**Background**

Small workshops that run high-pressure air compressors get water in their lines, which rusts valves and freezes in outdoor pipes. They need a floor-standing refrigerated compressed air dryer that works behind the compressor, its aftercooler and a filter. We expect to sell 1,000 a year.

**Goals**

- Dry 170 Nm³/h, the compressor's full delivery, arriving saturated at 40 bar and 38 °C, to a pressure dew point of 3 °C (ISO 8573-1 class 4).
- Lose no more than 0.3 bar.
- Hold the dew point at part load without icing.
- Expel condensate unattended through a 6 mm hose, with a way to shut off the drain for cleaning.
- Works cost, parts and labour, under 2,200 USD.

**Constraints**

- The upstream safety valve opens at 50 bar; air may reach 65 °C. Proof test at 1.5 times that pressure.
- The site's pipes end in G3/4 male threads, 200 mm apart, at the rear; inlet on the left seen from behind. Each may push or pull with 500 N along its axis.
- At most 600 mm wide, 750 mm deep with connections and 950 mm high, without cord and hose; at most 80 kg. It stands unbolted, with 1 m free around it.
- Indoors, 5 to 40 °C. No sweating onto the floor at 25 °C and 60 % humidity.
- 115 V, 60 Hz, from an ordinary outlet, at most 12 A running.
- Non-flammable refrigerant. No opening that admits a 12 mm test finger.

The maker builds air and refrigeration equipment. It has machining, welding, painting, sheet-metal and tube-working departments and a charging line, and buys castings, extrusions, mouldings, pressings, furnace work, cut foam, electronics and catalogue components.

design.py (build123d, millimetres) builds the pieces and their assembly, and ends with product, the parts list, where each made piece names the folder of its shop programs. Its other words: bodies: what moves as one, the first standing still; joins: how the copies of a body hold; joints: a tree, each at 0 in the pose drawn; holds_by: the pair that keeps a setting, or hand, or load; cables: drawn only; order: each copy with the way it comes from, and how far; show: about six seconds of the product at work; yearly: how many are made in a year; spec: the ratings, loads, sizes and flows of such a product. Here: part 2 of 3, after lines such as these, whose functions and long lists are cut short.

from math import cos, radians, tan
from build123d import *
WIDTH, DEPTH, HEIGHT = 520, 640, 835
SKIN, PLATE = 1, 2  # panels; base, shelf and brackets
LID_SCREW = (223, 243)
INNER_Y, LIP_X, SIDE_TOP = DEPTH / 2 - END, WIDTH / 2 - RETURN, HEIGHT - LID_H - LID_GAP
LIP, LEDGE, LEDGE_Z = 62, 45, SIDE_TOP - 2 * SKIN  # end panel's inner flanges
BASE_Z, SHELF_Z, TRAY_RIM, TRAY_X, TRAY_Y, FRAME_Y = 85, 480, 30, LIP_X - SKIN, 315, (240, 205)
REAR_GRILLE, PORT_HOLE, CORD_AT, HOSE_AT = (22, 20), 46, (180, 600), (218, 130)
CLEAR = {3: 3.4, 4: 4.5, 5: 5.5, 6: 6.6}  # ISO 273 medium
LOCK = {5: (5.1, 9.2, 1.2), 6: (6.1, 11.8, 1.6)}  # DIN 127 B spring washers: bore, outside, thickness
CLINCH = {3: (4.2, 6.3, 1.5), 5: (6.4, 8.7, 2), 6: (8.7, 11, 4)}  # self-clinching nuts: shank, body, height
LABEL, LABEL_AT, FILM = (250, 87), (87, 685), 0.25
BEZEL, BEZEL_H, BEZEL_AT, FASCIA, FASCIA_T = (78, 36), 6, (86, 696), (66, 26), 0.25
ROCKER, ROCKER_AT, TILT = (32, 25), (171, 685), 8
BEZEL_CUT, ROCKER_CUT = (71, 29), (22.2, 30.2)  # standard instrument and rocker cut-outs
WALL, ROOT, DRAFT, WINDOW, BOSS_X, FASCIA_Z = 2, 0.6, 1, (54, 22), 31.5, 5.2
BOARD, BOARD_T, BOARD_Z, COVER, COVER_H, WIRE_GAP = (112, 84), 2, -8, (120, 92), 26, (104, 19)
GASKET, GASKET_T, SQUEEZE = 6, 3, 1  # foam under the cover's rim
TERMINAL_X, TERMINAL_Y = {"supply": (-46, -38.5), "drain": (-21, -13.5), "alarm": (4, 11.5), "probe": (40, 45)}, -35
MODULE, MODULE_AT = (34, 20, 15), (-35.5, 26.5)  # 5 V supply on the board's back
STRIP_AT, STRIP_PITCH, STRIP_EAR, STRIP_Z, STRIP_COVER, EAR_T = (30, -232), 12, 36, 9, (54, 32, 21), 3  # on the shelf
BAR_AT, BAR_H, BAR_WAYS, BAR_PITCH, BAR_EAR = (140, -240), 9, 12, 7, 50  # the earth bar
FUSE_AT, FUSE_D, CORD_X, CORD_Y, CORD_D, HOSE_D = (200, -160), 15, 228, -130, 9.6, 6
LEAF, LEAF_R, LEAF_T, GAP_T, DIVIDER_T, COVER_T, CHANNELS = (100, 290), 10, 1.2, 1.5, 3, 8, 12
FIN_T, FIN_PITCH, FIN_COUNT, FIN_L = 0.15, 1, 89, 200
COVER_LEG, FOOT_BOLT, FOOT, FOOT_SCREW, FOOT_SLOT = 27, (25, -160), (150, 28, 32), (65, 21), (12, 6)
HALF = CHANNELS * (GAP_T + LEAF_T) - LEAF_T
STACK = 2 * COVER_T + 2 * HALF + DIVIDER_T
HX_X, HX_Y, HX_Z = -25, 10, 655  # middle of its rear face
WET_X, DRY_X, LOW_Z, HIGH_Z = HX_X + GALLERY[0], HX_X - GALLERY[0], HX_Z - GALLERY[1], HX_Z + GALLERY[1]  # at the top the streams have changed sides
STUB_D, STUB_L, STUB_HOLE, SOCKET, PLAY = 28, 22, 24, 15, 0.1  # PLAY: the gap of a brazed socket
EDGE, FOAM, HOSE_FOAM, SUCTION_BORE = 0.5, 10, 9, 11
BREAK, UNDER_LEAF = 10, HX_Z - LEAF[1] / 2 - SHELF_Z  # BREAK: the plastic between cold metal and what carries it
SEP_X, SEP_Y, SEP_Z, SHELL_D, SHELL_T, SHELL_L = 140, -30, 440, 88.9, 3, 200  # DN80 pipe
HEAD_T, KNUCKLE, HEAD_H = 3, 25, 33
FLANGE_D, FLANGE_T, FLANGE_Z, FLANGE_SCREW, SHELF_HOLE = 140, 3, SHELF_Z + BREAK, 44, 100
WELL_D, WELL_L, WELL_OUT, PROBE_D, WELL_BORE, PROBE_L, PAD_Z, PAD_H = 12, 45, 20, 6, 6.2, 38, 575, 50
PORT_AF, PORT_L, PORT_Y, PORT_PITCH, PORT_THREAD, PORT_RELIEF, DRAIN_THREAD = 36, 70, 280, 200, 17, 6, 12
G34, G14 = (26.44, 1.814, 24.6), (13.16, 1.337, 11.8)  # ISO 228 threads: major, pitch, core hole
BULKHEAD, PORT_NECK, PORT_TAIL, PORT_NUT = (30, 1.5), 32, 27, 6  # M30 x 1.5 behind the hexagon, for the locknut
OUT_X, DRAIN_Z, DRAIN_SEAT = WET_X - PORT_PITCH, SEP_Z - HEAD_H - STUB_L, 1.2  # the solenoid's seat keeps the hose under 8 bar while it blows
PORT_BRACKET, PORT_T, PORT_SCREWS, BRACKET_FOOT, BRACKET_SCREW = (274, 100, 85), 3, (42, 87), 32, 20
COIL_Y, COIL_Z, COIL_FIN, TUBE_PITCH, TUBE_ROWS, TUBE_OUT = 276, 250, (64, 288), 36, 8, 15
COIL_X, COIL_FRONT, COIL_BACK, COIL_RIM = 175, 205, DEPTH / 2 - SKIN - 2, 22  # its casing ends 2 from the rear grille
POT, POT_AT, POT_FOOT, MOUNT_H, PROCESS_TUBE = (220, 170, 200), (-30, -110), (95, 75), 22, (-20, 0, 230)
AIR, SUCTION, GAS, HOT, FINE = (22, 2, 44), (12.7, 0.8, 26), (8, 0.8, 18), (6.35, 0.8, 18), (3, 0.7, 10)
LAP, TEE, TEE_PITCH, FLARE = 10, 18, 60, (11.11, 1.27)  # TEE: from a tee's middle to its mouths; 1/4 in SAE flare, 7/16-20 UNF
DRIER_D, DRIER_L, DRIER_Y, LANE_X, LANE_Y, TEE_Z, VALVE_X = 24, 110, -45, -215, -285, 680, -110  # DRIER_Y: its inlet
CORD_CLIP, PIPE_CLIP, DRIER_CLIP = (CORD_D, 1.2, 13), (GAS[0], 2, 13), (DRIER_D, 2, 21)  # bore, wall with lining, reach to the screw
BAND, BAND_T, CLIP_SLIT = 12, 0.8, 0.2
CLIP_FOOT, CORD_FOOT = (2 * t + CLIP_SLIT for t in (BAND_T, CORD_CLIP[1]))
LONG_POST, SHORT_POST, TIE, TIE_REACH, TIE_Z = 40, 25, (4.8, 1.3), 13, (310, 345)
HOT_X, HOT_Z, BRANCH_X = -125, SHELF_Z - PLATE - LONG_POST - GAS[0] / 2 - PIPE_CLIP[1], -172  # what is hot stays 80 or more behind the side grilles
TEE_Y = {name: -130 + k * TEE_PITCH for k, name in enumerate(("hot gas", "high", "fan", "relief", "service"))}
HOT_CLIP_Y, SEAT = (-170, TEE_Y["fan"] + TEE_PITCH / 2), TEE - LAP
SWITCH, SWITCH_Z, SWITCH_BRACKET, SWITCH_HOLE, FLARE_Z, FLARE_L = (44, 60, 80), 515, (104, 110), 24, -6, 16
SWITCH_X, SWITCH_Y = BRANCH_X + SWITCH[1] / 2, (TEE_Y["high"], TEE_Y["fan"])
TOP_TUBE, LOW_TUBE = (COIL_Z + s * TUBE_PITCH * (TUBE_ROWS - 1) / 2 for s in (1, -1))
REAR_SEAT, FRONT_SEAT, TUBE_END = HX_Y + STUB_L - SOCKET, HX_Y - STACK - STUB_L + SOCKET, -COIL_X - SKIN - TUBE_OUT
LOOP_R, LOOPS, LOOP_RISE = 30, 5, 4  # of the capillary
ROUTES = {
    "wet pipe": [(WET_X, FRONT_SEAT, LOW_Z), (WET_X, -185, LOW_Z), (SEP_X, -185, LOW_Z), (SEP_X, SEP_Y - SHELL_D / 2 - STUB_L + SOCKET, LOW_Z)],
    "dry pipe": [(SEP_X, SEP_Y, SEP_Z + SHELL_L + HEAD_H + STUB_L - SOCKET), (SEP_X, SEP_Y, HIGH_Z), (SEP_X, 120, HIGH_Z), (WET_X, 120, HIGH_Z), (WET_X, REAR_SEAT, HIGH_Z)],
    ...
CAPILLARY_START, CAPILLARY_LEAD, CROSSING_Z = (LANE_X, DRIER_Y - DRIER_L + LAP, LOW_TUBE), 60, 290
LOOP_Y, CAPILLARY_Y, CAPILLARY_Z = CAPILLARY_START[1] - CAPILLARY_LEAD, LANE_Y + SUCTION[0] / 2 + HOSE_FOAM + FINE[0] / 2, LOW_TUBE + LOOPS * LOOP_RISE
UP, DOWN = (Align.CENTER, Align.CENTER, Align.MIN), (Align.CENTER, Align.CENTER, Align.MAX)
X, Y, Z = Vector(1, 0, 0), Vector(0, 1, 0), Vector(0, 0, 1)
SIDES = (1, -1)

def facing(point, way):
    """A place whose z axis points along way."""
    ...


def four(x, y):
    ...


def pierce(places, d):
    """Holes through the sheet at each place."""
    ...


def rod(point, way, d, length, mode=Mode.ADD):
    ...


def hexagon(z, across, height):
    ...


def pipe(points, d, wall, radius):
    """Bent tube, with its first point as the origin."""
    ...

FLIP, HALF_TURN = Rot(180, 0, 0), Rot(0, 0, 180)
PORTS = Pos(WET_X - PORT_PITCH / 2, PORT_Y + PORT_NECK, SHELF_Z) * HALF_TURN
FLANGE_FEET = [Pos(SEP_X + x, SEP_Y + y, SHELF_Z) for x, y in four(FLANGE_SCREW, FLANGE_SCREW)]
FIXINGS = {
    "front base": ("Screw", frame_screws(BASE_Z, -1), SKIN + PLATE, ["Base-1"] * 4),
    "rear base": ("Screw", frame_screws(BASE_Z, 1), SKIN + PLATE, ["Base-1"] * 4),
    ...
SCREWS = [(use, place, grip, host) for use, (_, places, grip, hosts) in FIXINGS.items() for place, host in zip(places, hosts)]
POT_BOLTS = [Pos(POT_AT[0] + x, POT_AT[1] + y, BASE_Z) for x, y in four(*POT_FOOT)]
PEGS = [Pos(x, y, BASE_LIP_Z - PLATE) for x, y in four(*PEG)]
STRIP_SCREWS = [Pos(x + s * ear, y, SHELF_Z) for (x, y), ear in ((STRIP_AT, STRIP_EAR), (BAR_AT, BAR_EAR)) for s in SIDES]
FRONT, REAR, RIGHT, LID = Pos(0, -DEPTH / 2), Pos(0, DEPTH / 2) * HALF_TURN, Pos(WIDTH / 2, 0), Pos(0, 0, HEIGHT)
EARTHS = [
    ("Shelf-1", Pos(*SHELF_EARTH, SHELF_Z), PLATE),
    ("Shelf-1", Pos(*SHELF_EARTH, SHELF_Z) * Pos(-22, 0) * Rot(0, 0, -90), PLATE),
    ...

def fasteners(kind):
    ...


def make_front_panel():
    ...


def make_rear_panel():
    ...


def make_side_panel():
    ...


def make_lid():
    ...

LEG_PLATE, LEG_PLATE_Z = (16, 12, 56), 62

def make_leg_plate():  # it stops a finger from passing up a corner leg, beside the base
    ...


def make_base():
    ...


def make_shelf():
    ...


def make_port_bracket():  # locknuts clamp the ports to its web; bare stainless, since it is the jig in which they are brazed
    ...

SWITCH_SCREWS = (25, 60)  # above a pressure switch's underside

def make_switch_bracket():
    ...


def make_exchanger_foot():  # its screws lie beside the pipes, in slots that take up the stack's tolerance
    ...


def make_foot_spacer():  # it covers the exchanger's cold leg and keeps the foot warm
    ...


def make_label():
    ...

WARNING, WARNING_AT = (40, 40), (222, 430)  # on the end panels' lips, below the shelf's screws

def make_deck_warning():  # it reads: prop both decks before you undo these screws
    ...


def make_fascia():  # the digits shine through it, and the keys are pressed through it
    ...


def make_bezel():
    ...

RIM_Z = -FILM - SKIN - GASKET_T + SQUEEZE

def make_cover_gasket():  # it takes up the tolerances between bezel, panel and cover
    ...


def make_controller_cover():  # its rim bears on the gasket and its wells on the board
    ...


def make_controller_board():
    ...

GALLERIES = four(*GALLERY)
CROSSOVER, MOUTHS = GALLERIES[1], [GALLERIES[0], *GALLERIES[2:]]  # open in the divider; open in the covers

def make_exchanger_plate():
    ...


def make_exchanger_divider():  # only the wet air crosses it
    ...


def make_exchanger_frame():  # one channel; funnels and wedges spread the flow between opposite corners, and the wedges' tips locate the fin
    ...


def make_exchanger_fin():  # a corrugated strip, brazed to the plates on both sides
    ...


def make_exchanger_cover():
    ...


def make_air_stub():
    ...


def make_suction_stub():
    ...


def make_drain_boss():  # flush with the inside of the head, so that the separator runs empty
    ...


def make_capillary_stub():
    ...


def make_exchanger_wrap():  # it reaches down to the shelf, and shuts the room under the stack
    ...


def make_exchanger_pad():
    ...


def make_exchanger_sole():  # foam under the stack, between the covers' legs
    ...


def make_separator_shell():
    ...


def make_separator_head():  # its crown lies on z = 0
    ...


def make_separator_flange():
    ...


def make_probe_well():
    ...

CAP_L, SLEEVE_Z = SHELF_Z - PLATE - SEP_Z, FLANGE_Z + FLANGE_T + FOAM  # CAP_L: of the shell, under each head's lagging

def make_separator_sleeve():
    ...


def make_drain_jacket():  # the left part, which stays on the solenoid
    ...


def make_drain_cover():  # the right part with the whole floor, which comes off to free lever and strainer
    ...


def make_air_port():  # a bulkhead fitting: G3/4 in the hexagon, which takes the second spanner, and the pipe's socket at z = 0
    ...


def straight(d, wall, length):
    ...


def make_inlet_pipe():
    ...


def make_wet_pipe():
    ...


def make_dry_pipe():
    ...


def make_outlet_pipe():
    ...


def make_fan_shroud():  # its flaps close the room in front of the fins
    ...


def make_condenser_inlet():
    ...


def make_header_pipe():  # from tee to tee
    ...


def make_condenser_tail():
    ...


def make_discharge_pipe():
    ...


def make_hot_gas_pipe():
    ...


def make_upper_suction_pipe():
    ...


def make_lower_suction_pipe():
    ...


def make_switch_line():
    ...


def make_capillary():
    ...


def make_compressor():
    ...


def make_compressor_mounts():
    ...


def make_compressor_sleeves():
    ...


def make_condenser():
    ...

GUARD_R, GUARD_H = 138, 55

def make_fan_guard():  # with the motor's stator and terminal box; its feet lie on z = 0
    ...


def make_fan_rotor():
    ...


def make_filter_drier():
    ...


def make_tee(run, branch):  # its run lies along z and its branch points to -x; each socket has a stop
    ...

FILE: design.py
def make_bypass_valve():  # inlet below, outlet toward +x, diaphragm and capped adjuster above
    tail = DRY_X - VALVE_X - SEAT
    with BuildPart() as valve:
        hexagon(-20, 22, 40)
        for z, d, height in ((-35, 10, 15), (20, 50, 8), (28, 20, 40)):
            rod((0, 0, z), Z, d, height)
        rod((0, 0, 0), X, HOT[0], tail)
        rod((0, 0, -35), Z, HOT[0] + PLAY, LAP, Mode.SUBTRACT)
        rod((0, 0, -35), Z, 4.7, 40, Mode.SUBTRACT)
        rod((0, 0, 0), X, 4, tail, Mode.SUBTRACT)
    return valve.part

TAIL_L, ADAPTER_H = 20, 16


def tailed(across, height):
    """A hexagon on a solder tail, which stands LAP deep in its socket."""
    with BuildPart() as body:
        rod((0, 0, -LAP), Z, HOT[0], LAP + TAIL_L)
        hexagon(TAIL_L, across, height)
        rod((0, 0, -LAP), Z, 4, LAP + TAIL_L + 8, Mode.SUBTRACT)
    return body.part


def make_service_valve():  # its core is screwed in after brazing
    return tailed(13, 22)


def make_relief_adapter():
    with BuildPart() as adapter:
        add(tailed(19, ADAPTER_H))
        rod((0, 0, TAIL_L + ADAPTER_H), -Z, G14[0], 11, Mode.SUBTRACT)
    return adapter.part


def make_relief_valve():  # G1/4
    with BuildPart() as valve:
        hexagon(0, 22, 38)
        rod((0, 0, 0), -Z, G14[0], 9)
        rod((0, 0, -9), Z, 4, 20, Mode.SUBTRACT)
    return valve.part


def make_pressure_switch():  # its back lies on y = 0, and its flare connection points down
    w, d, h = SWITCH
    with BuildPart() as switch:
        with Locations((0, -d / 2)):
            Box(w, d, h, align=UP)
        fillet(switch.edges().filter_by(Axis.Y), 3)
        rod((0, -d / 2, 0), -Z, 14, -FLARE_Z)
        rod((0, -d / 2, FLARE_Z), -Z, FLARE[0], 10)
        rod((0, -d / 2, 0), -Z, 3, 10 - FLARE_Z, Mode.SUBTRACT)
        rod((0, -15, h), Z, 10, 5)  # reset button or range screw
        for z in SWITCH_SCREWS:
            rod((0, 0, z), -Y, 4, 8, Mode.SUBTRACT)
    return switch.part


def make_flare_nut():  # it turns on its solder sleeve; the two are drawn as one, without the cone
    with BuildPart() as nut:
        hexagon(-FLARE_L, 17, FLARE_L)
        rod((0, 0, -FLARE_L), -Z, 6, LAP)
        rod((0, 0, 0), -Z, FLARE[0], 11, Mode.SUBTRACT)
        rod((0, 0, 0), -Z, FINE[0] - 2 * FINE[1], FLARE_L, Mode.SUBTRACT)
        rod((0, 0, -FLARE_L), -Z, FINE[0] + PLAY, LAP, Mode.SUBTRACT)
    return nut.part


def make_demister():  # the knitted wire is drawn as a grid
    with BuildPart() as pad:
        rod((0, 0, 0), Z, SHELL_D - 2 * SHELL_T, PAD_H)
        with GridLocations(11, 11, 5, 5):  # the open part of the mesh
            Box(9, 9, PAD_H, align=UP, mode=Mode.SUBTRACT)
    return pad.part


def make_lagging(route, tube, start, end):
    """Foam hose on a cold pipe, so far short of the pipe's ends; its glued slit is left out"""
    points = [Vector(p) for p in ROUTES[route]]
    first = points[0] + (points[1] - points[0]).normalized() * start
    last = points[-1] + (points[-2] - points[-1]).normalized() * end
    return Pos(first) * pipe([first, *points[1:-1], last], tube[0] + 2 * HOSE_FOAM, HOSE_FOAM, tube[2])


def make_head_lagging():  # its turns of tape are drawn as one
    r = (SHELL_D + FOAM) / 2
    with BuildPart() as lagging:
        with BuildSketch(Plane.XZ):
            with BuildLine():
                FilletPolyline((STUB_D / 2, -FOAM / 2), (r, -FOAM / 2), (r, HEAD_H + CAP_L), radius=KNUCKLE + HEAD_T + FOAM / 2)
            trace(line_width=FOAM)
        revolve(axis=Axis.Z)
    return lagging.part


def make_flange_lagging():  # it covers flange and screws, down to the shelf; its turns of tape are drawn as one
    with BuildPart() as lagging:
        add(straight(FLANGE_D + 2 * FOAM, (FLANGE_D - SHELL_D) / 2 + FOAM, SLEEVE_Z - SHELF_Z))
        rod((0, 0, 0), Z, FLANGE_D, BREAK + FLANGE_T, Mode.SUBTRACT)
        for x, y in four(FLANGE_SCREW, FLANGE_SCREW):
            rod((x, y, BREAK + FLANGE_T), Z, 10, 4, Mode.SUBTRACT)
    return lagging.part


def make_collar(bore, length):  # its turns of tape are drawn as one
    return straight(bore + 2 * HOSE_FOAM, HOSE_FOAM, length)


def make_capillary_lagging():  # two turns of tape, drawn as one, and more on the stub's end; on the riser it lies against the suction pipe's foam
    route = [(DRY_X, FRONT_SEAT - SOCKET - 1, LOW_Z), (DRY_X, CAPILLARY_Y, LOW_Z), (DRY_X, CAPILLARY_Y, TIE_Z[1] + 6)]
    with BuildPart() as lagging:
        rod(route[0], -Y, STUB_D + 2 * HOSE_FOAM, HOSE_FOAM)
        with Locations(route[0]):
            add(pipe(route, FINE[0] + 12, None, FINE[2]))
            add(pipe(route, FINE[0], None, FINE[2]), mode=Mode.SUBTRACT)
        rod((DRY_X, LANE_Y, LOW_Z + 20), -Z, SUCTION[0] + 2 * HOSE_FOAM + 0.4, 250, Mode.SUBTRACT)
    return lagging.part


def make_tee_lagging():
    with BuildPart() as lagging:
        with Locations((0, 0, -TEE - 1)):
            add(make_collar(SUCTION[0] + 2, 2 * TEE + 2))
        rod((0, 0, 0), -X, HOT[0] + 2, TEE, Mode.SUBTRACT)
    return lagging.part


BALL_Z, OUTLET_Z, SOLENOID_Y, SOLENOID_L = -22, -48, 16, 40  # in the drain valve


def make_drain_valve():  # G1/4 at the top and at the side; the strainer's cap is below
    with BuildPart() as valve:
        hexagon(-10, 22, 10)
        rod((0, 0, 0), Z, G14[0], 10)
        rod((0, 0, 0), -Z, 21, 72)
        rod((0, 0, BALL_Z), X, 12, 16)
        rod((0, 0, OUTLET_Z), Y, 17, SOLENOID_Y)
        rod((0, 0, OUTLET_Z), Y, G14[0], SOLENOID_Y + 9)
        rod((0, 0, 10), -Z, 8, 76, Mode.SUBTRACT)
        rod((0, 0, OUTLET_Z), Y, 7, 30, Mode.SUBTRACT)
        rod((0, 0, BALL_Z), X, 6.1, 16, Mode.SUBTRACT)
        with Locations((0, 0, BALL_Z)):
            Sphere(7.1, mode=Mode.SUBTRACT)
    return valve.part


def make_drain_lever():  # with its ball
    with BuildPart() as lever:
        Sphere(7)
        rod((0, 0, 0), X, 6, 24)
        with Locations((21, 0, -10)):
            Box(9, 10, 32)
        Cylinder(4, 14, mode=Mode.SUBTRACT)
    return lever.part


def make_solenoid_valve():  # G1/4 at both ends; it is shut at rest, but its plunger is left out
    with BuildPart() as valve:
        with Locations((0, SOLENOID_L / 2)):
            Box(25, SOLENOID_L, 25)
        with Locations((-32.5, SOLENOID_L / 2)):  # the coil lies beside the body, where neither sludge nor drips reach it
            Box(40, 36, 32)
        rod((0, 0, 0), Y, DRAIN_SEAT, SOLENOID_L, Mode.SUBTRACT)
        for y, way in ((0, Y), (SOLENOID_L, -Y)):
            rod((0, y, 0), way, G14[0], 11, Mode.SUBTRACT)
            rod((0, y, 0), way, 4, SOLENOID_L / 2 - 1, Mode.SUBTRACT)
    return valve.part


def make_hose_fitting():  # with its union nut
    with BuildPart() as fitting:
        hexagon(0, 17, 5.5)
        hexagon(9, 14, 12)
        rod((0, 0, 0), Z, 11, 9)
        rod((0, 0, 0), -Z, G14[0], 7)
        rod((0, 0, -7), Z, 4, 28, Mode.SUBTRACT)
        rod((0, 0, 2), Z, HOSE_D, 19, Mode.SUBTRACT)
    return fitting.part


def make_power_supply():  # without its four pins
    with BuildPart() as module:
        Box(*MODULE, align=DOWN)
    return module.part


def make_probe():
    with BuildPart() as probe:
        rod((0, 0, -PROBE_L), Z, PROBE_D, PROBE_L + 2)
    return probe.part


ROCKER_TABS, PIVOT_Z = [(x, s * 5.5) for x in (0, 10) for s in SIDES], 1.1


def make_rocker_housing():
    width, length = ROCKER_CUT
    with BuildPart() as housing:
        Box(*ROCKER, 2 * PIVOT_Z, align=UP)
        fillet(housing.edges().filter_by(Axis.Z), 1)
        Box(length - 0.3, width - 0.3, 17, align=DOWN)
        with BuildSketch(Plane.XZ):  # snap wedges
            Polygon((length / 2 - 0.2, -FILM - SKIN), (length / 2 + 0.5, -FILM - SKIN), (length / 2 + 0.5, -3), (length / 2 - 0.2, -11), align=None)
            mirror(about=Plane.YZ)
        extrude(amount=5, both=True)
        with Locations((0, 0, -6)):
            Box(length - 2.3, width - 1.7, 10, align=UP, mode=Mode.SUBTRACT)
        rod((0, 0.4 - width / 2, PIVOT_Z), Y, 1.3, width - 0.8, Mode.SUBTRACT)
        with Locations(*[(x, y, -17) for x, y in ROCKER_TABS]):
            Box(0.8, 6.3, 9, align=DOWN)
    return housing.part


def make_rocker():
    width, r = ROCKER_CUT[0], ROCKER_CUT[1] / 2 - 1.3
    with BuildPart() as rocker:
        with BuildSketch(Plane.XZ):
            Circle(r)
            Polygon((0, 2.4), (-r, 2.4 + r * tan(radians(TILT))), (-r, -2), (r, -2), (r, 2.4 + r * tan(radians(TILT))), align=None, mode=Mode.INTERSECT)
        extrude(amount=width / 2 - 1, both=True)
        rod((0, 0.45 - width / 2, 0), Y, 1.2, width - 0.9)
    return rocker.part


POLES = [(k - 1.5) * STRIP_PITCH for k in range(4)]  # two live, two neutral
BARB_H = 2.5

WAYS = [(k - (BAR_WAYS - 1) / 2) * BAR_PITCH for k in range(BAR_WAYS)]


def make_terminal_tubes():  # bridged in pairs, so that each wire has a clamp of its own; the screws are left out
    with BuildPart() as tubes:
        with Locations((0, 0, STRIP_Z)), GridLocations(2 * STRIP_PITCH, 0, 2, 1):
            Box(STRIP_PITCH, 4, 2)
        for x in POLES:
            rod((x, -9, STRIP_Z), Y, 7, 18)
            rod((x, -9, STRIP_Z), Y, 4, 18, Mode.SUBTRACT)
    return tubes.part


def make_terminal_strip():
    with BuildPart() as housing:
        Box(2 * STRIP_EAR + 12, STRIP_COVER[1], EAR_T, align=UP)
        Box(4 * STRIP_PITCH, 24, 2 * STRIP_Z, align=UP)
        with Locations((0, 0, EAR_T + BARB_H + 0.1)):  # the cover snaps under this rib
            Box(STRIP_COVER[0] - 3.6, 10, 2, align=UP)
        with Locations((0, 0, STRIP_Z)), GridLocations(2 * STRIP_PITCH, 0, 2, 1):
            Box(STRIP_PITCH, 4, 2, mode=Mode.SUBTRACT)
        for x in POLES:
            rod((x, -12, STRIP_Z), Y, 7, 24, Mode.SUBTRACT)
        pierce([(s * STRIP_EAR, 0) for s in SIDES], CLEAR[3])
    return housing.part


def make_terminal_cover():  # it keeps fingers and drips off
    length, width, height = STRIP_COVER
    with BuildPart() as cover:
        Box(*STRIP_COVER, align=UP)
        Box(length - 3, width - 3, height - 1.5, align=UP, mode=Mode.SUBTRACT)
        with GridLocations(STRIP_PITCH, 0, 4, 1):
            Box(4, width, STRIP_Z - EAR_T + 2, align=UP, mode=Mode.SUBTRACT)
        with BuildSketch(Plane.XZ):
            Polygon((length / 2 - 1.5, 0), (length / 2 - 1.5, BARB_H), (length / 2 - 2.2, BARB_H), align=None)
            mirror(about=Plane.YZ)
        extrude(amount=5, both=True)
    return cover.part


def make_earth_bar():  # one clamp for each earth wire
    with BuildPart() as bar:
        Box(2 * BAR_EAR + 10, BAR_H, EAR_T, align=UP)
        Box(BAR_WAYS * BAR_PITCH + 2, BAR_H, BAR_H, align=UP)
        for x in WAYS:
            rod((x, 0, BAR_H), Z, 5, 3)
            rod((x, -BAR_H / 2, BAR_H / 2), Y, 4, BAR_H, Mode.SUBTRACT)
        pierce([(s * BAR_EAR, 0) for s in SIDES], CLEAR[3])
    return bar.part


def make_fuse_holder():  # its cap is at +z
    with BuildPart() as holder:
        rod((0, 0, 0), Z, FUSE_D + 4, 4)
        rod((0, 0, -12), Z, FUSE_D, 26)
        rod((0, 0, 0), -Z, FUSE_D - 3, 42)
        with Locations((0, 0, -42)), GridLocations(8, 0, 2, 1):
            Box(0.8, 6.3, 9, align=DOWN)
    return holder.part


def make_fuse_boot():  # it covers the tabs and their receptacles
    with BuildPart() as boot:
        rod((0, 0, -14), -Z, FUSE_D, 58)
        rod((0, 0, -14), -Z, FUSE_D - 3.2, 56, Mode.SUBTRACT)  # it grips the holder
        rod((0, 0, -14), -Z, 8, 58, Mode.SUBTRACT)
    return boot.part

def make_clip(bore, wall, reach, t=BAND_T):  # a P-clip's band, with its screw on the z axis
    r, corner = bore / 2 + wall, (Align.MIN, Align.MIN)
    with BuildPart() as clip:
        with BuildSketch(Plane.XZ):
            with Locations((-BAND / 2, 0)):
                Rectangle(reach + BAND / 2, 2 * t + CLIP_SLIT, align=corner)
            with Locations((reach, r)):
                Circle(r)
                Circle(r - t, mode=Mode.SUBTRACT)
            with Locations((-BAND / 2, t)):
                Rectangle(reach + BAND / 2, CLIP_SLIT, align=corner, mode=Mode.SUBTRACT)
        extrude(amount=BAND / 2, both=True)
        pierce([(0, 0)], CLEAR[5])
    return clip.part


def make_clip_lining(bore, wall, reach):  # without its slit and its lips
    with BuildPart() as lining, Locations(facing((reach, -BAND / 2, bore / 2 + wall), Y)):
        add(straight(bore + 2 * (wall - BAND_T), wall - BAND_T, BAND))
    return lining.part


def make_post(length):  # M5 at both ends
    with BuildPart() as post:
        hexagon(0, 8, length)
        rod((0, 0, 0), -Z, 5, 8)
        rod((0, 0, length), -Z, 5, 10, Mode.SUBTRACT)
    return post.part


def make_coil_tie():  # it binds the capillary's turns, and its eye lies on a post
    width, t = TIE
    bundle, middle = (LOOPS - 1) * LOOP_RISE + FINE[0], (LOW_TUBE + CAPILLARY_Z) / 2 - BASE_Z - LONG_POST
    with BuildPart() as tie:
        rod((0, 0, 0), Z, 10.6, CLIP_FOOT)
        Box(TIE_REACH - FINE[0] / 2 - t / 2, width, CLIP_FOOT, align=(Align.MIN, Align.CENTER, Align.MIN))
        pierce([(0, 0)], CLEAR[5])
        with BuildSketch(Plane.XZ), Locations((TIE_REACH, middle)):
            SlotOverall(bundle + 2 * t, FINE[0] + 2 * t, rotation=90)
            SlotOverall(bundle, FINE[0], rotation=90, mode=Mode.SUBTRACT)
        extrude(amount=width / 2, both=True)
    return tie.part


def make_riser_tie():  # it holds the capillary on the suction pipe's foam
    width, t = TIE
    r, reach = SUCTION[0] / 2 + HOSE_FOAM, CAPILLARY_Y - LANE_Y
    with BuildPart() as tie:
        with BuildSketch():
            for more, mode in ((t, Mode.ADD), (0, Mode.SUBTRACT)):
                Circle(r + more, mode=mode)
                SlotCenterPoint((0, reach / 2), (0, reach), FINE[0] + 2 * more, mode=mode)
            with Locations((r + t / 2, 0)):
                Rectangle(5, 8, align=(Align.MIN, Align.CENTER))
        extrude(amount=width)
    return tie.part


RING_T, BARREL = 0.8, 4.9


def make_ring_terminal():
    with BuildPart() as ring:
        rod((0, 0, 0), Z, 9.5, RING_T)
        with Locations((5, 0)):
            Box(6, 3.4, RING_T, align=UP)
        rod((7, 0, BARREL / 2), X, BARREL, 11)
        pierce([(0, 0)], 5.3)
    return ring.part


def make_gland(d, bore):
    with BuildPart() as gland:
        hexagon(0, d + 3, 15)
        rod((0, 0, -8), Z, d, 31)
        rod((0, 0, -8), Z, bore, 31, Mode.SUBTRACT)
    return gland.part


def make_plug():  # NEMA 5-15P
    with BuildPart() as plug:
        Box(26, 27, 26, align=UP)
        fillet(plug.edges().filter_by(Axis.Z), 7)
        rod((0, 0, 26), Z, 14, 20)
        with Locations((0, 5.2)), GridLocations(12.7, 0, 2, 1):
            Box(1.5, 6.35, 17.5, align=DOWN)
        rod((0, -6.7, 0), -Z, 4.75, 20.6)
    return plug.part


def make_screw(d, length, head, height):  # pan head with a cross recess
    with BuildPart() as screw:
        rod((0, 0, 0), Z, head, height)
        fillet(screw.edges().sort_by(Axis.Z)[-1], 0.55 * height)
        rod((0, 0, 0), -Z, d, length)
        with Locations((0, 0, height)), PolarLocations(0, 2, angular_range=180):
            Box(0.5 * head, 0.12 * head, 0.5 * height, align=DOWN, mode=Mode.SUBTRACT)
    return screw.part


def make_bolt(length):  # M6
    with BuildPart() as bolt:
        hexagon(0, 10, 4)
        rod((0, 0, 0), -Z, 6, length)
    return bolt.part


def make_nut(d, across, height):
    with BuildPart() as nut:
        hexagon(0, across, height)
        rod((0, 0, 0), Z, d, height, Mode.SUBTRACT)
    return nut.part


def make_lock_washer(d):  # drawn flat and without its split
    bore, outside, t = LOCK[d]
    with BuildPart() as washer:
        rod((0, 0, 0), Z, outside, t)
        pierce([(0, 0)], bore)
    return washer.part


def make_clinch_nut(d):
    shank, body, height = CLINCH[d]
    with BuildPart() as nut:
        rod((0, 0, 0), Z, body, height)
        rod((0, 0, 0), -Z, shank, 0.9)
        pierce([(0, 0)], d)
    return nut.part


def make_standoff():
    with BuildPart() as standoff:
        rod((0, 0, 0), Z, CLINCH[6][0], HEIGHT - SKIN - LEDGE_Z)
        rod((0, 0, 0), Z, 6, HEIGHT - SKIN - LEDGE_Z, Mode.SUBTRACT)
    return standoff.part


def make_stud():
    with BuildPart() as stud:
        rod((0, 0, 0), Z, 5, 10)
    return stud.part


# ---- Places
HX = facing((HX_X, HX_Y, HX_Z), -Y)
LAYERS = [COVER_T + half * (HALF + DIVIDER_T) + k * (GAP_T + LEAF_T) for half in (0, 1) for k in range(CHANNELS)]
SEPARATOR = Pos(SEP_X, SEP_Y, SEP_Z)
HEADS = [SEPARATOR * Pos(0, 0, -HEAD_H), SEPARATOR * Pos(0, 0, SHELL_L + HEAD_H) * FLIP]
WELL = facing((SEP_X + SHELL_D / 2 + WELL_OUT, SEP_Y, LOW_Z), X)
DRAIN = Pos(SEP_X, SEP_Y, DRAIN_Z)
SOLENOID = DRAIN * Pos(0, SOLENOID_Y, OUTLET_Z)
FAN = facing((0, COIL_FRONT - SKIN, COIL_Z), -Y)
COMPRESSOR = Pos(*POT_AT, BASE_Z)
CONTROLLER = facing((BEZEL_AT[0], -DEPTH / 2 - FILM, BEZEL_AT[1]), -Y)
MAIN_SWITCH = facing((ROCKER_AT[0], -DEPTH / 2 - FILM, ROCKER_AT[1]), -Y) * Rot(0, 0, 90)
STRIP = Pos(*STRIP_AT, SHELF_Z)
BAR = Pos(*BAR_AT, SHELF_Z)
FUSE = facing((*FUSE_AT, SHELF_Z - PLATE), -Z)
GLAND, HOSE_GLAND = (facing((x, DEPTH / 2, z), Y) for x, z in (CORD_AT, HOSE_AT))
AIR_PORTS = [facing((x, PORT_Y, LOW_Z), Y) for x in (WET_X, OUT_X)]
SWITCHES = [Pos(SWITCH_X, y, SWITCH_Z) * Rot(0, 0, -90) for y in SWITCH_Y]
TEES = {name: facing((HOT_X, y, HOT_Z), Y) for name, y in TEE_Y.items()}
RELIEF = facing((HOT_X + TEE, TEE_Y["relief"], HOT_Z), X)
SUCTION_TEE = Pos(DRY_X, LANE_Y, TEE_Z)
COLD_STUBS = {"Air stub-1": HX * Pos(GALLERIES[0]) * FLIP, "Air stub-4": HX * Pos(*GALLERIES[2], STACK), "Air stub-5": facing((SEP_X, SEP_Y - SHELL_D / 2, LOW_Z), -Y),
              "Air stub-6": HEADS[1] * FLIP, "Suction stub-1": HX * Pos(*GALLERIES[0], STACK), "Capillary stub-1": HX * Pos(*GALLERIES[3], STACK),
              "Drain boss-1": HEADS[0] * FLIP}
CLIPS = [place * Pos(0, 0, length) for kind, length in (("Long post", LONG_POST), ("Short post", SHORT_POST)) for _, place in fasteners(kind)]  # hot line twice, coil, drier
PLUG = Plane((-160, 440, 13.5), x_dir=Y, z_dir=X).location


def start(route):
    return Pos(ROUTES[route][0])


if __name__ == "__main__":
    side, foot, port, head = make_side_panel(), make_exchanger_foot(), make_air_port(), make_separator_head()
    cover, plate, frame, fin, air_stub, pad = make_exchanger_cover(), make_exchanger_plate(), make_exchanger_frame(), make_exchanger_fin(), make_air_stub(), make_exchanger_pad()
    switch, gas_tee, switch_tee, clip, collar = make_pressure_switch(), make_tee(GAS, HOT), make_tee(GAS, FINE), make_clip(*PIPE_CLIP), make_collar(STUB_D, STUB_L + 1 - FOAM)
    screw, nut, stud, standoff = make_screw(5, 8, 9.5, 3.7), make_clinch_nut(5), make_stud(), make_standoff()
    ring, washer, earth_nut = make_ring_terminal(), make_lock_washer(5), make_nut(5, 8, 4.7)
    assembly = Compound(children=[
        make_base(),  # Base-1
        make_shelf(),  # Shelf-1
        FRONT * make_front_panel(),  # Front panel-1
        REAR * make_rear_panel(),  # Rear panel-1
        *[Rot(0, 0, a) * RIGHT * side for a in (0, 180)],  # Side panel
        LID * make_lid(),  # Lid-1
        *[Pos(s * (LIP_X + LEG_PLATE[0] / 2), end * (INNER_Y + SKIN), LEG_PLATE_Z) * turn * make_leg_plate() for end, turn in ((1, HALF_TURN * FLIP), (-1, FLIP)) for s in SIDES],  # Leg plate
        *[facing((s * LIP_X, end * WARNING_AT[0], WARNING_AT[1]), s * X) * make_deck_warning() for end in SIDES for s in SIDES],  # Deck warning
        PORTS * make_port_bracket(),  # Port bracket-1
        Pos(SWITCH_X, sum(SWITCH_Y) / 2, SHELF_Z) * Rot(0, 0, -90) * make_switch_bracket(),  # Switch bracket-1
        *[Pos(HX_X, y, SHELF_Z) * Rot(0, 0, a) * foot for y, a in ((HX_Y + BREAK, 0), (HX_Y - STACK - BREAK, 180))],  # Exchanger foot
        *[HX * Pos(0, FOOT_BOLT[1], z) * make_foot_spacer() for z in (-BREAK / 2, STACK + BREAK / 2)],  # Foot spacer
        facing((LABEL_AT[0], -DEPTH / 2, LABEL_AT[1]), -Y) * make_label(),  # Label-1
        CONTROLLER * make_bezel(),  # Bezel-1
        CONTROLLER * Pos(0, 0, FASCIA_Z) * make_fascia(),  # Fascia-1
        CONTROLLER * Pos(0, 0, BOARD_Z - BOARD_T) * make_controller_board(),  # Controller board-1
        CONTROLLER * Pos(*MODULE_AT, BOARD_Z - BOARD_T) * make_power_supply(),  # Power supply-1
        CONTROLLER * Pos(0, 0, -FILM - SKIN - GASKET_T) * make_cover_gasket(),  # Cover gasket-1
        CONTROLLER * Pos(0, 0, RIM_Z) * Rot(0, 180, 0) * make_controller_cover(),  # Controller cover-1
        *[HX * Pos(0, 0, z) * cover for z in (0, STACK - COVER_T)],  # Exchanger cover
        HX * Pos(0, 0, COVER_T + HALF) * make_exchanger_divider(),  # Exchanger divider-1
        *[HX * Pos(0, 0, z + GAP_T) * plate for k, z in enumerate(LAYERS, 1) if k % CHANNELS],  # Exchanger plate
        *[HX * Pos(0, 0, z + GAP_T * (k % 2)) * Rot(180 * (k % 2), 0, 0) * frame for k, z in enumerate(LAYERS, 1)],  # Exchanger frame
        *[HX * Pos(-FIN_PITCH * (FIN_COUNT - 1) / 2, -FIN_L / 2, z) * fin for z in LAYERS],  # Exchanger fin
        *[HX * Pos(g) * FLIP * air_stub for g in MOUTHS],  # Air stub
        COLD_STUBS["Air stub-4"] * air_stub,  # Air stub-4
        COLD_STUBS["Air stub-5"] * air_stub,  # Air stub-5
        COLD_STUBS["Air stub-6"] * air_stub,  # Air stub-6
        COLD_STUBS["Suction stub-1"] * make_suction_stub(),  # Suction stub-1
        COLD_STUBS["Capillary stub-1"] * make_capillary_stub(),  # Capillary stub-1
        *[HX * Pos(0, 0, z) * pad for z in (-FOAM, STACK)],  # Exchanger pad
        HX * Pos(0, 0, STACK / 2) * make_exchanger_wrap(),  # Exchanger wrap-1
        Pos(HX_X, HX_Y - STACK / 2, HX_Z - LEAF[1] / 2 - FOAM) * make_exchanger_sole(),  # Exchanger sole-1
        SEPARATOR * make_separator_shell(),  # Separator shell-1
        *[place * head for place in HEADS],  # Separator head
        *[place * make_head_lagging() for place in HEADS],  # Head lagging
        Pos(SEP_X, SEP_Y, FLANGE_Z) * make_separator_flange(),  # Separator flange-1
        *[place * straight(15, 4.85, BREAK) for place in FLANGE_FEET],  # Flange spacer
        Pos(SEP_X, SEP_Y, SHELF_Z) * make_flange_lagging(),  # Flange lagging-1
        COLD_STUBS["Drain boss-1"] * make_drain_boss(),  # Drain boss-1
        *[place * Pos(0, 0, FOAM) * collar for place in COLD_STUBS.values()],  # Stub lagging
        WELL * Pos(0, 0, FOAM - WELL_OUT) * make_collar(WELL_D, WELL_OUT - FOAM),  # Well lagging-1
        WELL * make_probe_well(),  # Probe well-1
        Pos(SEP_X, SEP_Y, PAD_Z) * make_demister(),  # Demister-1
        Pos(SEP_X, SEP_Y, SLEEVE_Z) * make_separator_sleeve(),  # Separator sleeve-1
        facing((WET_X, REAR_SEAT, LOW_Z), Y) * make_inlet_pipe(),  # Inlet pipe-1
        start("outlet pipe") * make_outlet_pipe(),  # Outlet pipe-1
        start("wet pipe") * make_wet_pipe(),  # Wet pipe-1
        start("dry pipe") * make_dry_pipe(),  # Dry pipe-1
        *[place * port for place in AIR_PORTS],  # Air port

        *[place * Pos(0, 0, PORT_NECK - PORT_T - PORT_NUT) * make_nut(BULKHEAD[0], PORT_AF, PORT_NUT) for place in AIR_PORTS],  # Port nut
        Pos(0, COIL_Y, COIL_Z) * make_condenser(),  # Condenser-1
        start("condenser inlet") * make_condenser_inlet(),  # Condenser inlet-1
        start("condenser tail") * make_condenser_tail(),  # Condenser tail-1
        FAN * make_fan_shroud(),  # Fan shroud-1
        FAN * make_fan_guard(),  # Fan guard-1
        FAN * make_fan_rotor(),  # Fan rotor-1
        COMPRESSOR * make_compressor(),  # Compressor-1
        COMPRESSOR * make_compressor_mounts(),  # Compressor mounts-1
        COMPRESSOR * make_compressor_sleeves(),  # Compressor sleeves-1
        *[TEES[name] * Rot(0, 0, a) * gas_tee for name, a in (("hot gas", 0), ("relief", 180), ("service", -90))],  # Gas tee
        *[TEES[name] * switch_tee for name in ("high", "fan")],  # Switch tee
        *[place * Pos(0, 0, SEAT) * make_header_pipe() for place in list(TEES.values())[:-1]],  # Header pipe
        start("discharge pipe") * make_discharge_pipe(),  # Discharge pipe-1
        start("hot gas pipe") * make_hot_gas_pipe(),  # Hot gas pipe-1
        start("upper suction pipe") * make_upper_suction_pipe(),  # Upper suction pipe-1
        start("lower suction pipe") * make_lower_suction_pipe(),  # Lower suction pipe-1
        *[Pos(0, y) * start("switch line") * make_switch_line() for y in SWITCH_Y],  # Switch line
        *[Pos(BRANCH_X, y, SWITCH_Z + FLARE_Z) * make_flare_nut() for y in SWITCH_Y],  # Flare nut
        Pos(CAPILLARY_START) * make_capillary(),  # Capillary-1
        facing((LANE_X, DRIER_Y, LOW_TUBE), -Y) * make_filter_drier(),  # Filter drier-1
        SUCTION_TEE * make_tee(SUCTION, HOT),  # Suction tee-1
        SUCTION_TEE * make_tee_lagging(),  # Tee lagging-1
        make_capillary_lagging(),  # Capillary lagging-1
        Pos(VALVE_X, LANE_Y, TEE_Z) * make_bypass_valve(),  # Bypass valve-1
        RELIEF * make_relief_adapter(),  # Relief adapter-1
        RELIEF * Pos(0, 0, TAIL_L + ADAPTER_H) * make_relief_valve(),  # Relief valve-1
        facing((HOT_X, TEE_Y["service"], HOT_Z - TEE), -Z) * make_service_valve(),  # Service valve-1
        COMPRESSOR * Pos(PROCESS_TUBE) * make_service_valve(),  # Service valve-2
        *[place * clip for place in CLIPS[:2]],  # Pipe clip
        *[place * make_clip_lining(*PIPE_CLIP) for place in CLIPS[:2]],  # Pipe clip lining
        CLIPS[2] * make_coil_tie(),  # Coil tie-1

        CLIPS[3] * make_clip(*DRIER_CLIP),  # Drier clip-1
        CLIPS[3] * make_clip_lining(*DRIER_CLIP),  # Drier clip lining-1
        *[Pos(DRY_X, LANE_Y, z) * make_riser_tie() for z in TIE_Z],  # Riser tie
        SWITCHES[0] * switch,  # High-pressure switch-1
        SWITCHES[1] * switch,  # Fan switch-1
        make_lagging("wet pipe", AIR, SOCKET + 1, SOCKET + 1),  # Wet pipe lagging-1
        make_lagging("dry pipe", AIR, SOCKET + 1, SOCKET + 1),  # Dry pipe lagging-1
        make_lagging("outlet pipe", AIR, SOCKET + 1, SOCKET + 1),  # Outlet pipe lagging-1
        make_lagging("upper suction pipe", SUCTION, SOCKET + 1, LAP + 1),  # Upper suction lagging-1
        make_lagging("lower suction pipe", SUCTION, LAP + 1, LAP + 1),  # Lower suction lagging-1
        DRAIN * make_drain_valve(),  # Drain valve-1
        DRAIN * Pos(0, 0, BALL_Z) * make_drain_lever(),  # Drain lever-1
        SOLENOID * make_solenoid_valve(),  # Solenoid valve-1
        SOLENOID * facing((0, SOLENOID_L, 0), Y) * make_hose_fitting(),  # Hose fitting-1
        DRAIN * make_drain_jacket(),  # Drain jacket-1
        DRAIN * make_drain_cover(),  # Drain cover-1
        HOSE_GLAND * make_gland(12, HOSE_D),  # Hose gland-1
        HOSE_GLAND * Pos(0, 0, -SKIN) * FLIP * make_nut(12, 18, 5),  # Hose gland nut-1
        WELL * make_probe(),  # Probe-1
        MAIN_SWITCH * make_rocker_housing(),  # Main switch-1
        MAIN_SWITCH * Pos(0, 0, PIVOT_Z) * Rot(0, -TILT, 0) * make_rocker(),  # Rocker-1
        STRIP * make_terminal_strip(),  # Terminal strip-1
        STRIP * make_terminal_tubes(),  # Terminal tubes-1
        STRIP * Pos(0, 0, EAR_T) * make_terminal_cover(),  # Terminal cover-1
        BAR * make_earth_bar(),  # Earth bar-1
        FUSE * make_fuse_holder(),  # Fuse holder-1
        FUSE * make_fuse_boot(),  # Fuse boot-1
        FUSE * Pos(0, 0, -PLATE) * FLIP * make_nut(FUSE_D, 19, 3),  # Fuse nut-1
        Pos(CORD_X - CORD_CLIP[2], CORD_Y, SHELF_Z) * make_clip(*CORD_CLIP, CORD_CLIP[1]),  # Cord clip-1
        GLAND * make_gland(16, CORD_D),  # Gland-1
        GLAND * Pos(0, 0, -SKIN) * FLIP * make_nut(16, 22, 5),  # Gland nut-1
        PLUG * make_plug(),  # Plug-1
        *[place * screw for _, place in fasteners("Screw")],  # Screw
        *[place * make_screw(5, 10, 9.5, 3.7) for _, place in fasteners("Bracket screw")],  # Bracket screw
        *[place * make_screw(5, 20, 9.5, 3.7) for _, place in fasteners("Separator screw")],  # Separator screw
        *[place * make_post(LONG_POST) for _, place in fasteners("Long post")],  # Long post
        *[place * make_post(SHORT_POST) for _, place in fasteners("Short post")],  # Short post
        *[place * Pos(0, 0, CLIP_FOOT) * screw for place in CLIPS],  # Clip screw
        *[place * Pos(0, 0, -grip) * FLIP * nut for _, place, grip, _ in SCREWS],  # Clinch nut
        *[Pos(x, y, HEIGHT) * make_screw(6, 12, 12, 4.6) for x, y in four(*LID_SCREW)],  # Lid screw
        *[Pos(x, y, LEDGE_Z) * standoff for x, y in four(*LID_SCREW)],  # Standoff
        *[place * stud for place in PEGS],  # Peg
        *[place * Pos(0, 0, -t) * stud for _, place, t in EARTHS],  # Earth stud
        *[place * ring for _, place, _ in EARTHS],  # Earth ring
        *[place * Pos(0, 0, RING_T) * washer for _, place, _ in EARTHS],  # Earth washer
        *[place * Pos(0, 0, RING_T + LOCK[5][2]) * earth_nut for _, place, _ in EARTHS],  # Earth nut
        *[place * FLIP * washer for place in FIXINGS["fan"][1]],  # Fan washer
        *[place * Pos(0, 0, MOUNT_H) * make_lock_washer(6) for place in POT_BOLTS],  # Compressor washer
        *[place * Pos(0, 0, MOUNT_H + LOCK[6][2]) * make_bolt(30) for place in POT_BOLTS],  # Compressor bolt
        *[place * Pos(0, 0, -PLATE) * FLIP * make_clinch_nut(6) for place in POT_BOLTS],  # Compressor nut
        *[HX * Pos(s * FOOT_BOLT[0], FOOT_BOLT[1], z) * Rot(a, 0, 0) * make_bolt(20) for z, a in ((-BREAK - PLATE, 180), (STACK + BREAK + PLATE, 0)) for s in SIDES],  # Foot bolt
        *[place * facing((0, PLATE, z), Y) * make_screw(4, 8, 8, 3.1) for place in SWITCHES for z in SWITCH_SCREWS],  # Switch screw
        *[place * Pos(0, 0, EAR_T) * make_screw(3, 8, 5.6, 2.4) for place in STRIP_SCREWS],  # Strip screw
        *[place * Pos(0, 0, -PLATE) * FLIP * make_clinch_nut(3) for place in STRIP_SCREWS],  # Strip nut
        *[CONTROLLER * Pos(s * BOSS_X, 0, BOARD_Z - BOARD_T - WALL) * FLIP * make_screw(2.9, 13, 5.5, 2.4) for s in SIDES],  # Controller screw
    ])


# ---- The product
def copies(name, *numbers):
    """Names of copies: one count, or the first and the last."""
    return [f"{name}-{k}" for k in range(numbers[0] if len(numbers) > 1 else 1, numbers[-1] + 1)]


def made(material, finish, *names, **more):
    return {name: {"folder": name.lower().replace(" ", "_"), "material": material, "finish": finish, **more} for name in names}


def unit(what, material, finish, grams, **more):
    return {"bought": what, "material": material, "finish": finish, "grams": grams, **more}


def thread(size, male, first, last):
    return {"male": male, "d": size[0], "pitch": size[1], "from": first, "to": last}


def joined(kind, piece, *others):
    return [[piece, other, kind] for other in others]


def put(way, travel, *names):
    return {"put": list(names), "from": way, "travel": travel}


def steer(names, *path):
    return {"put": names, "path": list(path)}


def first(*names):
    return {"put": list(names)}


def group(name, *steps):
    return {"group": name, "steps": list(steps)}


def laid(how, *names):
    return [{"put": [name], "in_place": how} for name in names]


def clipped(name, k):
    return {"put": [f"{name} clip-{k}", f"{name} clip lining-{k}"], "in_place": "opened"}


def drive(use):
    """The steps that put in the M5 fasteners of one use."""
    kind = FIXINGS[use][0]
    return [put(Plane(place).z_dir, 25, f"{kind}-{k}") for k, (name, place) in enumerate(fasteners(kind), 1) if name == use]


def clinch(host):
    return [put(-Plane(place).z_dir, 4, f"Clinch nut-{k}") for k, (_, place, _, piece) in enumerate(SCREWS, 1) if piece == host]


def earth(host):
    """The steps that press in a piece's earth studs and clamp a ring on each."""
    return [put(way * Plane(place).z_dir, 15, f"Earth {part}-{k}") for k, (piece, place, _) in enumerate(EARTHS, 1) if piece == host
            for part, way in (("stud", -1), ("ring", 1), ("washer", 1), ("nut", 1))]


def cable(finish, *points, d=2.5):
    points = [Vector(p) for p in points]
    ways = [(b - a).normalized() for a, b in zip(points[:1] + points, points[1:] + points[-1:])]
    return {"d": d, "finish": finish, "through": [["cabinet", p, way] for p, way in zip(points, ways)]}


def lead(place, point, way, length=20):
    """A wire's end on its terminal, and a point on its way out."""
    return [(place * Pos(point)).position, (place * Pos(Vector(point) + way * length)).position]


def through(at):
    """A straight run inward through a hole of the rear panel."""
    return [(at[0], DEPTH / 2 + y, at[1]) for y in (45, 25, -20, -45)]


def wire(finish, begin, end, *between):
    return cable(finish, *begin, *between, *end[::-1])


LIVE, NEUTRAL, GROUND = "brown plastic", "blue plastic", "green plastic"
TABS = [lead(MAIN_SWITCH, (x, y, -24), -Z) for x, y in ROCKER_TABS]
BACK, FORE = ([lead(STRIP, (x, s * 7, STRIP_Z), s * Y, reach) for x in POLES] for s, reach in ((1, 16), (-1, 25)))  # the strip's clamps: live, live, neutral, neutral
BAR_BACK, BAR_FORE = ([lead(BAR, (x, 0, BAR_H / 2), s * Y, 22) for x in WAYS] for s in SIDES)
CORD_RING, SHELF_RING, BASE_RING, FRONT_RING, REAR_RING, RIGHT_RING, LEFT_RING, LID_RING = (lead(place, (14, 0, BARREL / 2), X + Z / 2, 12) for _, place, _ in EARTHS)
ON_FUSE = [lead(FUSE, (s * 4, 0, -48), -Z - s * X / 11, 35) for s in SIDES]
ON_BOARD = {name: [lead(CONTROLLER, (x, TERMINAL_Y, BOARD_Z - BOARD_T - 4), -Y, 30) for x in xs] for name, xs in TERMINAL_X.items()}
ON_HIGH, ON_FAN_SWITCH = ([lead(place, (10 * k, -SWITCH[1], 65), -Y) for k in (1, 0, -1)] for place in SWITCHES)  # in, out, earth
ON_POT = [lead(COMPRESSOR, (POT[0] / 2 + 10 + 8 * k, -32, 110), -Y, 80) for k in range(3)]
ON_FAN = [lead(FAN, (8 * k, 0, GUARD_H + 25), Z, 30) for k in range(3)]
ON_COIL = [lead(SOLENOID, (-28 - 8 * k, 2, 0), -Y, 30) for k in range(3)]
CORD_Z = SHELF_Z + CORD_D / 2 + CORD_CLIP[1]
CORD_END = [(CORD_X, -150, CORD_Z), (CORD_X, -170, CORD_Z + 4)]


def loom(k):
    """The way of the k-th wire from the pressure switches, along the shelf to the strip."""
    return [(-232, -110, 545 + 3 * k), (-200, -160 - 3 * k, 500), (-110, -180 - 3 * k, 492), (-30, -185 - 3 * k, 490)]


CABLES = [  # wires of 14 AWG (2.1 mm2), with ferrules in the clamps and fully insulated receptacles on the tabs
    cable("black rubber", *lead(PLUG, (0, 0, 46), Z, 40), (60, 410, 80), (140, 410, 450), (CORD_AT[0] - 5, 395, CORD_AT[1] - 25), *through(CORD_AT),
          (205, 190, 550), (CORD_X, 90, CORD_Z + 8), (CORD_X, 0, CORD_Z), (CORD_X, -100, CORD_Z), CORD_END[0], d=CORD_D),
    # Cord, both poles of the rocker, fuse, strip
    wire(LIVE, CORD_END, TABS[0], (226, -215, 560), (200, -250, 655)), wire(NEUTRAL, CORD_END, TABS[1], (222, -225, 560), (195, -255, 660)),
    wire(LIVE, TABS[2], ON_FUSE[0], (195, -215, 660)), wire(LIVE, ON_FUSE[1], FORE[1], (175, -195, 590), (80, -265, 540), (35, -278, 502)),
    wire(NEUTRAL, TABS[3], BACK[3], (150, -250, 640), (62, -225, 535), (50, -208, 502)),
    # Controller; compressor through the high-pressure switch; fan through its switch; drain valve from the controller's relay
    wire(LIVE, FORE[0], ON_BOARD["supply"][0], (14, -282, 510)), wire(NEUTRAL, BACK[2], ON_BOARD["supply"][1], (36, -208, 502), (38, -228, 535)),
    wire(LIVE, ON_HIGH[0], BACK[0], *loom(3), (0, -197, 489)), wire(LIVE, ON_FAN_SWITCH[0], BACK[1], *loom(2), (10, -193, 489)),
    wire(LIVE, ON_HIGH[1], ON_POT[0], *loom(5), (-20, -255, 492), (-5, -290, 440)), wire(NEUTRAL, FORE[2], ON_POT[1], (45, -285, 440)),
    wire(LIVE, ON_FAN_SWITCH[1], ON_FAN[0], *loom(4), (-15, -255, 492), (5, -285, 440), (30, -250, 400), (40, -100, 380)),
    wire(NEUTRAL, FORE[3], ON_FAN[1], (52, -278, 440), (55, -200, 400), (50, -60, 380)),
    wire(LIVE, ON_BOARD["drain"][0], ON_COIL[0], (85, -298, 440), (112, -130, 340)), wire(NEUTRAL, ON_BOARD["drain"][1], ON_COIL[1], (92, -298, 440), (104, -130, 340)),
    # Earth: the cord's stud, by a loop that comes taut last if the cord slips; from the next stud to the bar; from the bar a wire each to switches, loads and panels
    wire(GROUND, CORD_END, CORD_RING, (214, -205, 498), (210, -235, 492), (230, -238, 490), (235, -205, 492)), wire(GROUND, SHELF_RING, BAR_BACK[11][:1]),
    wire(GROUND, ON_HIGH[2], BAR_BACK[0], *loom(1), (80, -192, 487)), wire(GROUND, ON_FAN_SWITCH[2], BAR_BACK[1], *loom(0), (85, -188, 487)),
    wire(GROUND, BAR_FORE[2], ON_FAN[2], (105, -278, 440), (68, -200, 400), (60, -60, 380)), wire(GROUND, BAR_FORE[3], ON_POT[2], (118, -282, 440)),
    wire(GROUND, BAR_FORE[4], ON_COIL[2], (125, -278, 440), (96, -130, 340)), wire(GROUND, BAR_FORE[5], BASE_RING, (145, -280, 440), (200, -262, 300), (215, -240, 140)),
    wire(GROUND, BAR_FORE[6], FRONT_RING, (143, -276, 515), (125, -235, 720)), wire(GROUND, BAR_FORE[7], LID_RING, (150, -276, 515), (115, -200, 760), (100, -200, 815)),
    wire(GROUND, BAR_BACK[8], LEFT_RING, (150, -215, 540), (40, -225, 640), (-150, -170, 730), (-225, -110, 770)),
    wire(GROUND, BAR_BACK[9], REAR_RING, (166, -212, 540), (205, -100, 740), (200, 130, 785)), wire(GROUND, BAR_BACK[10], RIGHT_RING, (173, -212, 540), (215, -100, 735), (225, 115, 778)),
    # Probe leads, and the drain hose of PA12, 6 x 4, which bursts at 80 bar
    *[cable("grey plastic", *lead(WELL, (0, s, 2), Z, 12), (228, -120, LOW_Z + 15), (200, -260, 570), *end[::-1], d=1.5) for s, end in zip(SIDES, ON_BOARD["probe"])],

    cable("blue plastic", *lead(SOLENOID, (0, SOLENOID_L + 4, 0), Y, 30), (SOLENOID * Pos(0, 2 * SOLENOID_L + 16, 0)).position, (205, 130, 270), (HOSE_AT[0], 200, 170),
          *through(HOSE_AT)[::-1], (150, 420, 60), (60, 450, 3), (-60, 500, 3), d=HOSE_D),
]

HOT_TEES = ["Gas tee-1", "Switch tee-1", "Switch tee-2", "Gas tee-2", "Gas tee-3"]
HOT_LINE = ["Discharge pipe-1", *copies("Header pipe", 4), "Condenser inlet-1"]
LAGGED = {"Wet pipe lagging-1": "Wet pipe-1", "Dry pipe lagging-1": "Dry pipe-1", "Outlet pipe lagging-1": "Outlet pipe-1", "Upper suction lagging-1": "Upper suction pipe-1",
          "Lower suction lagging-1": "Lower suction pipe-1", "Separator sleeve-1": "Separator shell-1"}
TAPED = {"Head lagging-1": "Separator head-1", "Head lagging-2": "Separator head-2", "Flange lagging-1": "Separator flange-1", "Well lagging-1": "Probe well-1",
         "Tee lagging-1": "Suction tee-1", "Capillary lagging-1": "Capillary-1", **dict(zip(copies("Stub lagging", len(COLD_STUBS)), COLD_STUBS))}
WALLS = ["Exchanger cover-1", *copies("Exchanger plate", CHANNELS - 1), "Exchanger divider-1", *copies("Exchanger plate", CHANNELS, 2 * CHANNELS - 2), "Exchanger cover-2"]
CHANNEL_PARTS = list(zip(copies("Exchanger frame", 2 * CHANNELS), copies("Exchanger fin", 2 * CHANNELS)))
COMPRESSOR_UNIT = "hermetic compressor R404A, 115 V 620 W, with starting gear, thermal protector and mounts"
FAN_UNIT, DRAIN_UNIT = "axial fan 250 mm with guard and thermal protector, 115 V 55 W, 600 m3/h", "drain service valve G1/4 with strainer, 50 bar"
ROCKER_UNIT, STRIP_UNIT = "lit rocker switch 32 x 25, cut-out 30.2 x 22.2, 2-pole, 16 A, 115 V", "covered distribution block, 2 x 4 screw clamps of 1 to 4 mm2, 450 V 32 A, IP20"
GLAND_UNIT, FUSE_UNIT = "nylon cord gland M16 x 1.5 with locknut, for a 9.6 mm cord", "panel fuse holder 6.3 x 32, M15 x 1 with nut and insulating boot, 250 V, with slow fuse 12 A"
HOSE_UNIT, TAPE = "nylon gland M12 x 1.5 with locknut, which grips the 6 mm drain hose", "self-adhesive foam insulation tape"
CLIP_UNITS = {name: (f"P-clip {bore} mm, steel band 12 wide, lined with silicone, M5", grams) for name, bore, grams in (("Pipe", GAS[0], 4.8), ("Drier", DRIER_D, 9.6))}
SWITCH_THREADS = [thread((4, 0.7), False, (0, 0, z), (0, -8, z)) for z in SWITCH_SCREWS] + [thread(FLARE, True, (0, -SWITCH[1] / 2, FLARE_Z), (0, -SWITCH[1] / 2, FLARE_Z - 10))]

product = {
    "name": "Refrigerated compressed air dryer",
    "yearly": 1000,
    "pieces": {
        **made("steel DC01", "light grey paint", "Front panel", "Rear panel", "Side panel", "Lid", "Base", "Shelf", "Switch bracket", "Exchanger foot", "Leg plate"),
        **made("galvanised steel DX51D", "zinc steel", "Fan shroud"), **made("stainless steel 304", "stainless steel", "Port bracket"), **made("phenolic laminate", "brown plastic", "Foot spacer"),
        **made("PET", "white plastic", "Label", "Deck warning"), **made("PC", "clear", "Fascia", flexible=True), **made("ABS V0", "black plastic", "Bezel", "Controller cover"), **made("FR4", "green plastic", "Controller board"),
        **made("stainless steel 316", "stainless steel", "Exchanger cover", "Exchanger divider", "Exchanger plate", "Exchanger frame", "Exchanger fin", "Air stub", "Suction stub", "Capillary stub",
               "Separator shell", "Separator head", "Separator flange", "Probe well"),
        **made("stainless steel 316", "stainless steel", "Drain boss", threads=[thread(G14, False, (0, 0, STUB_L), (0, 0, STUB_L - DRAIN_THREAD))]),
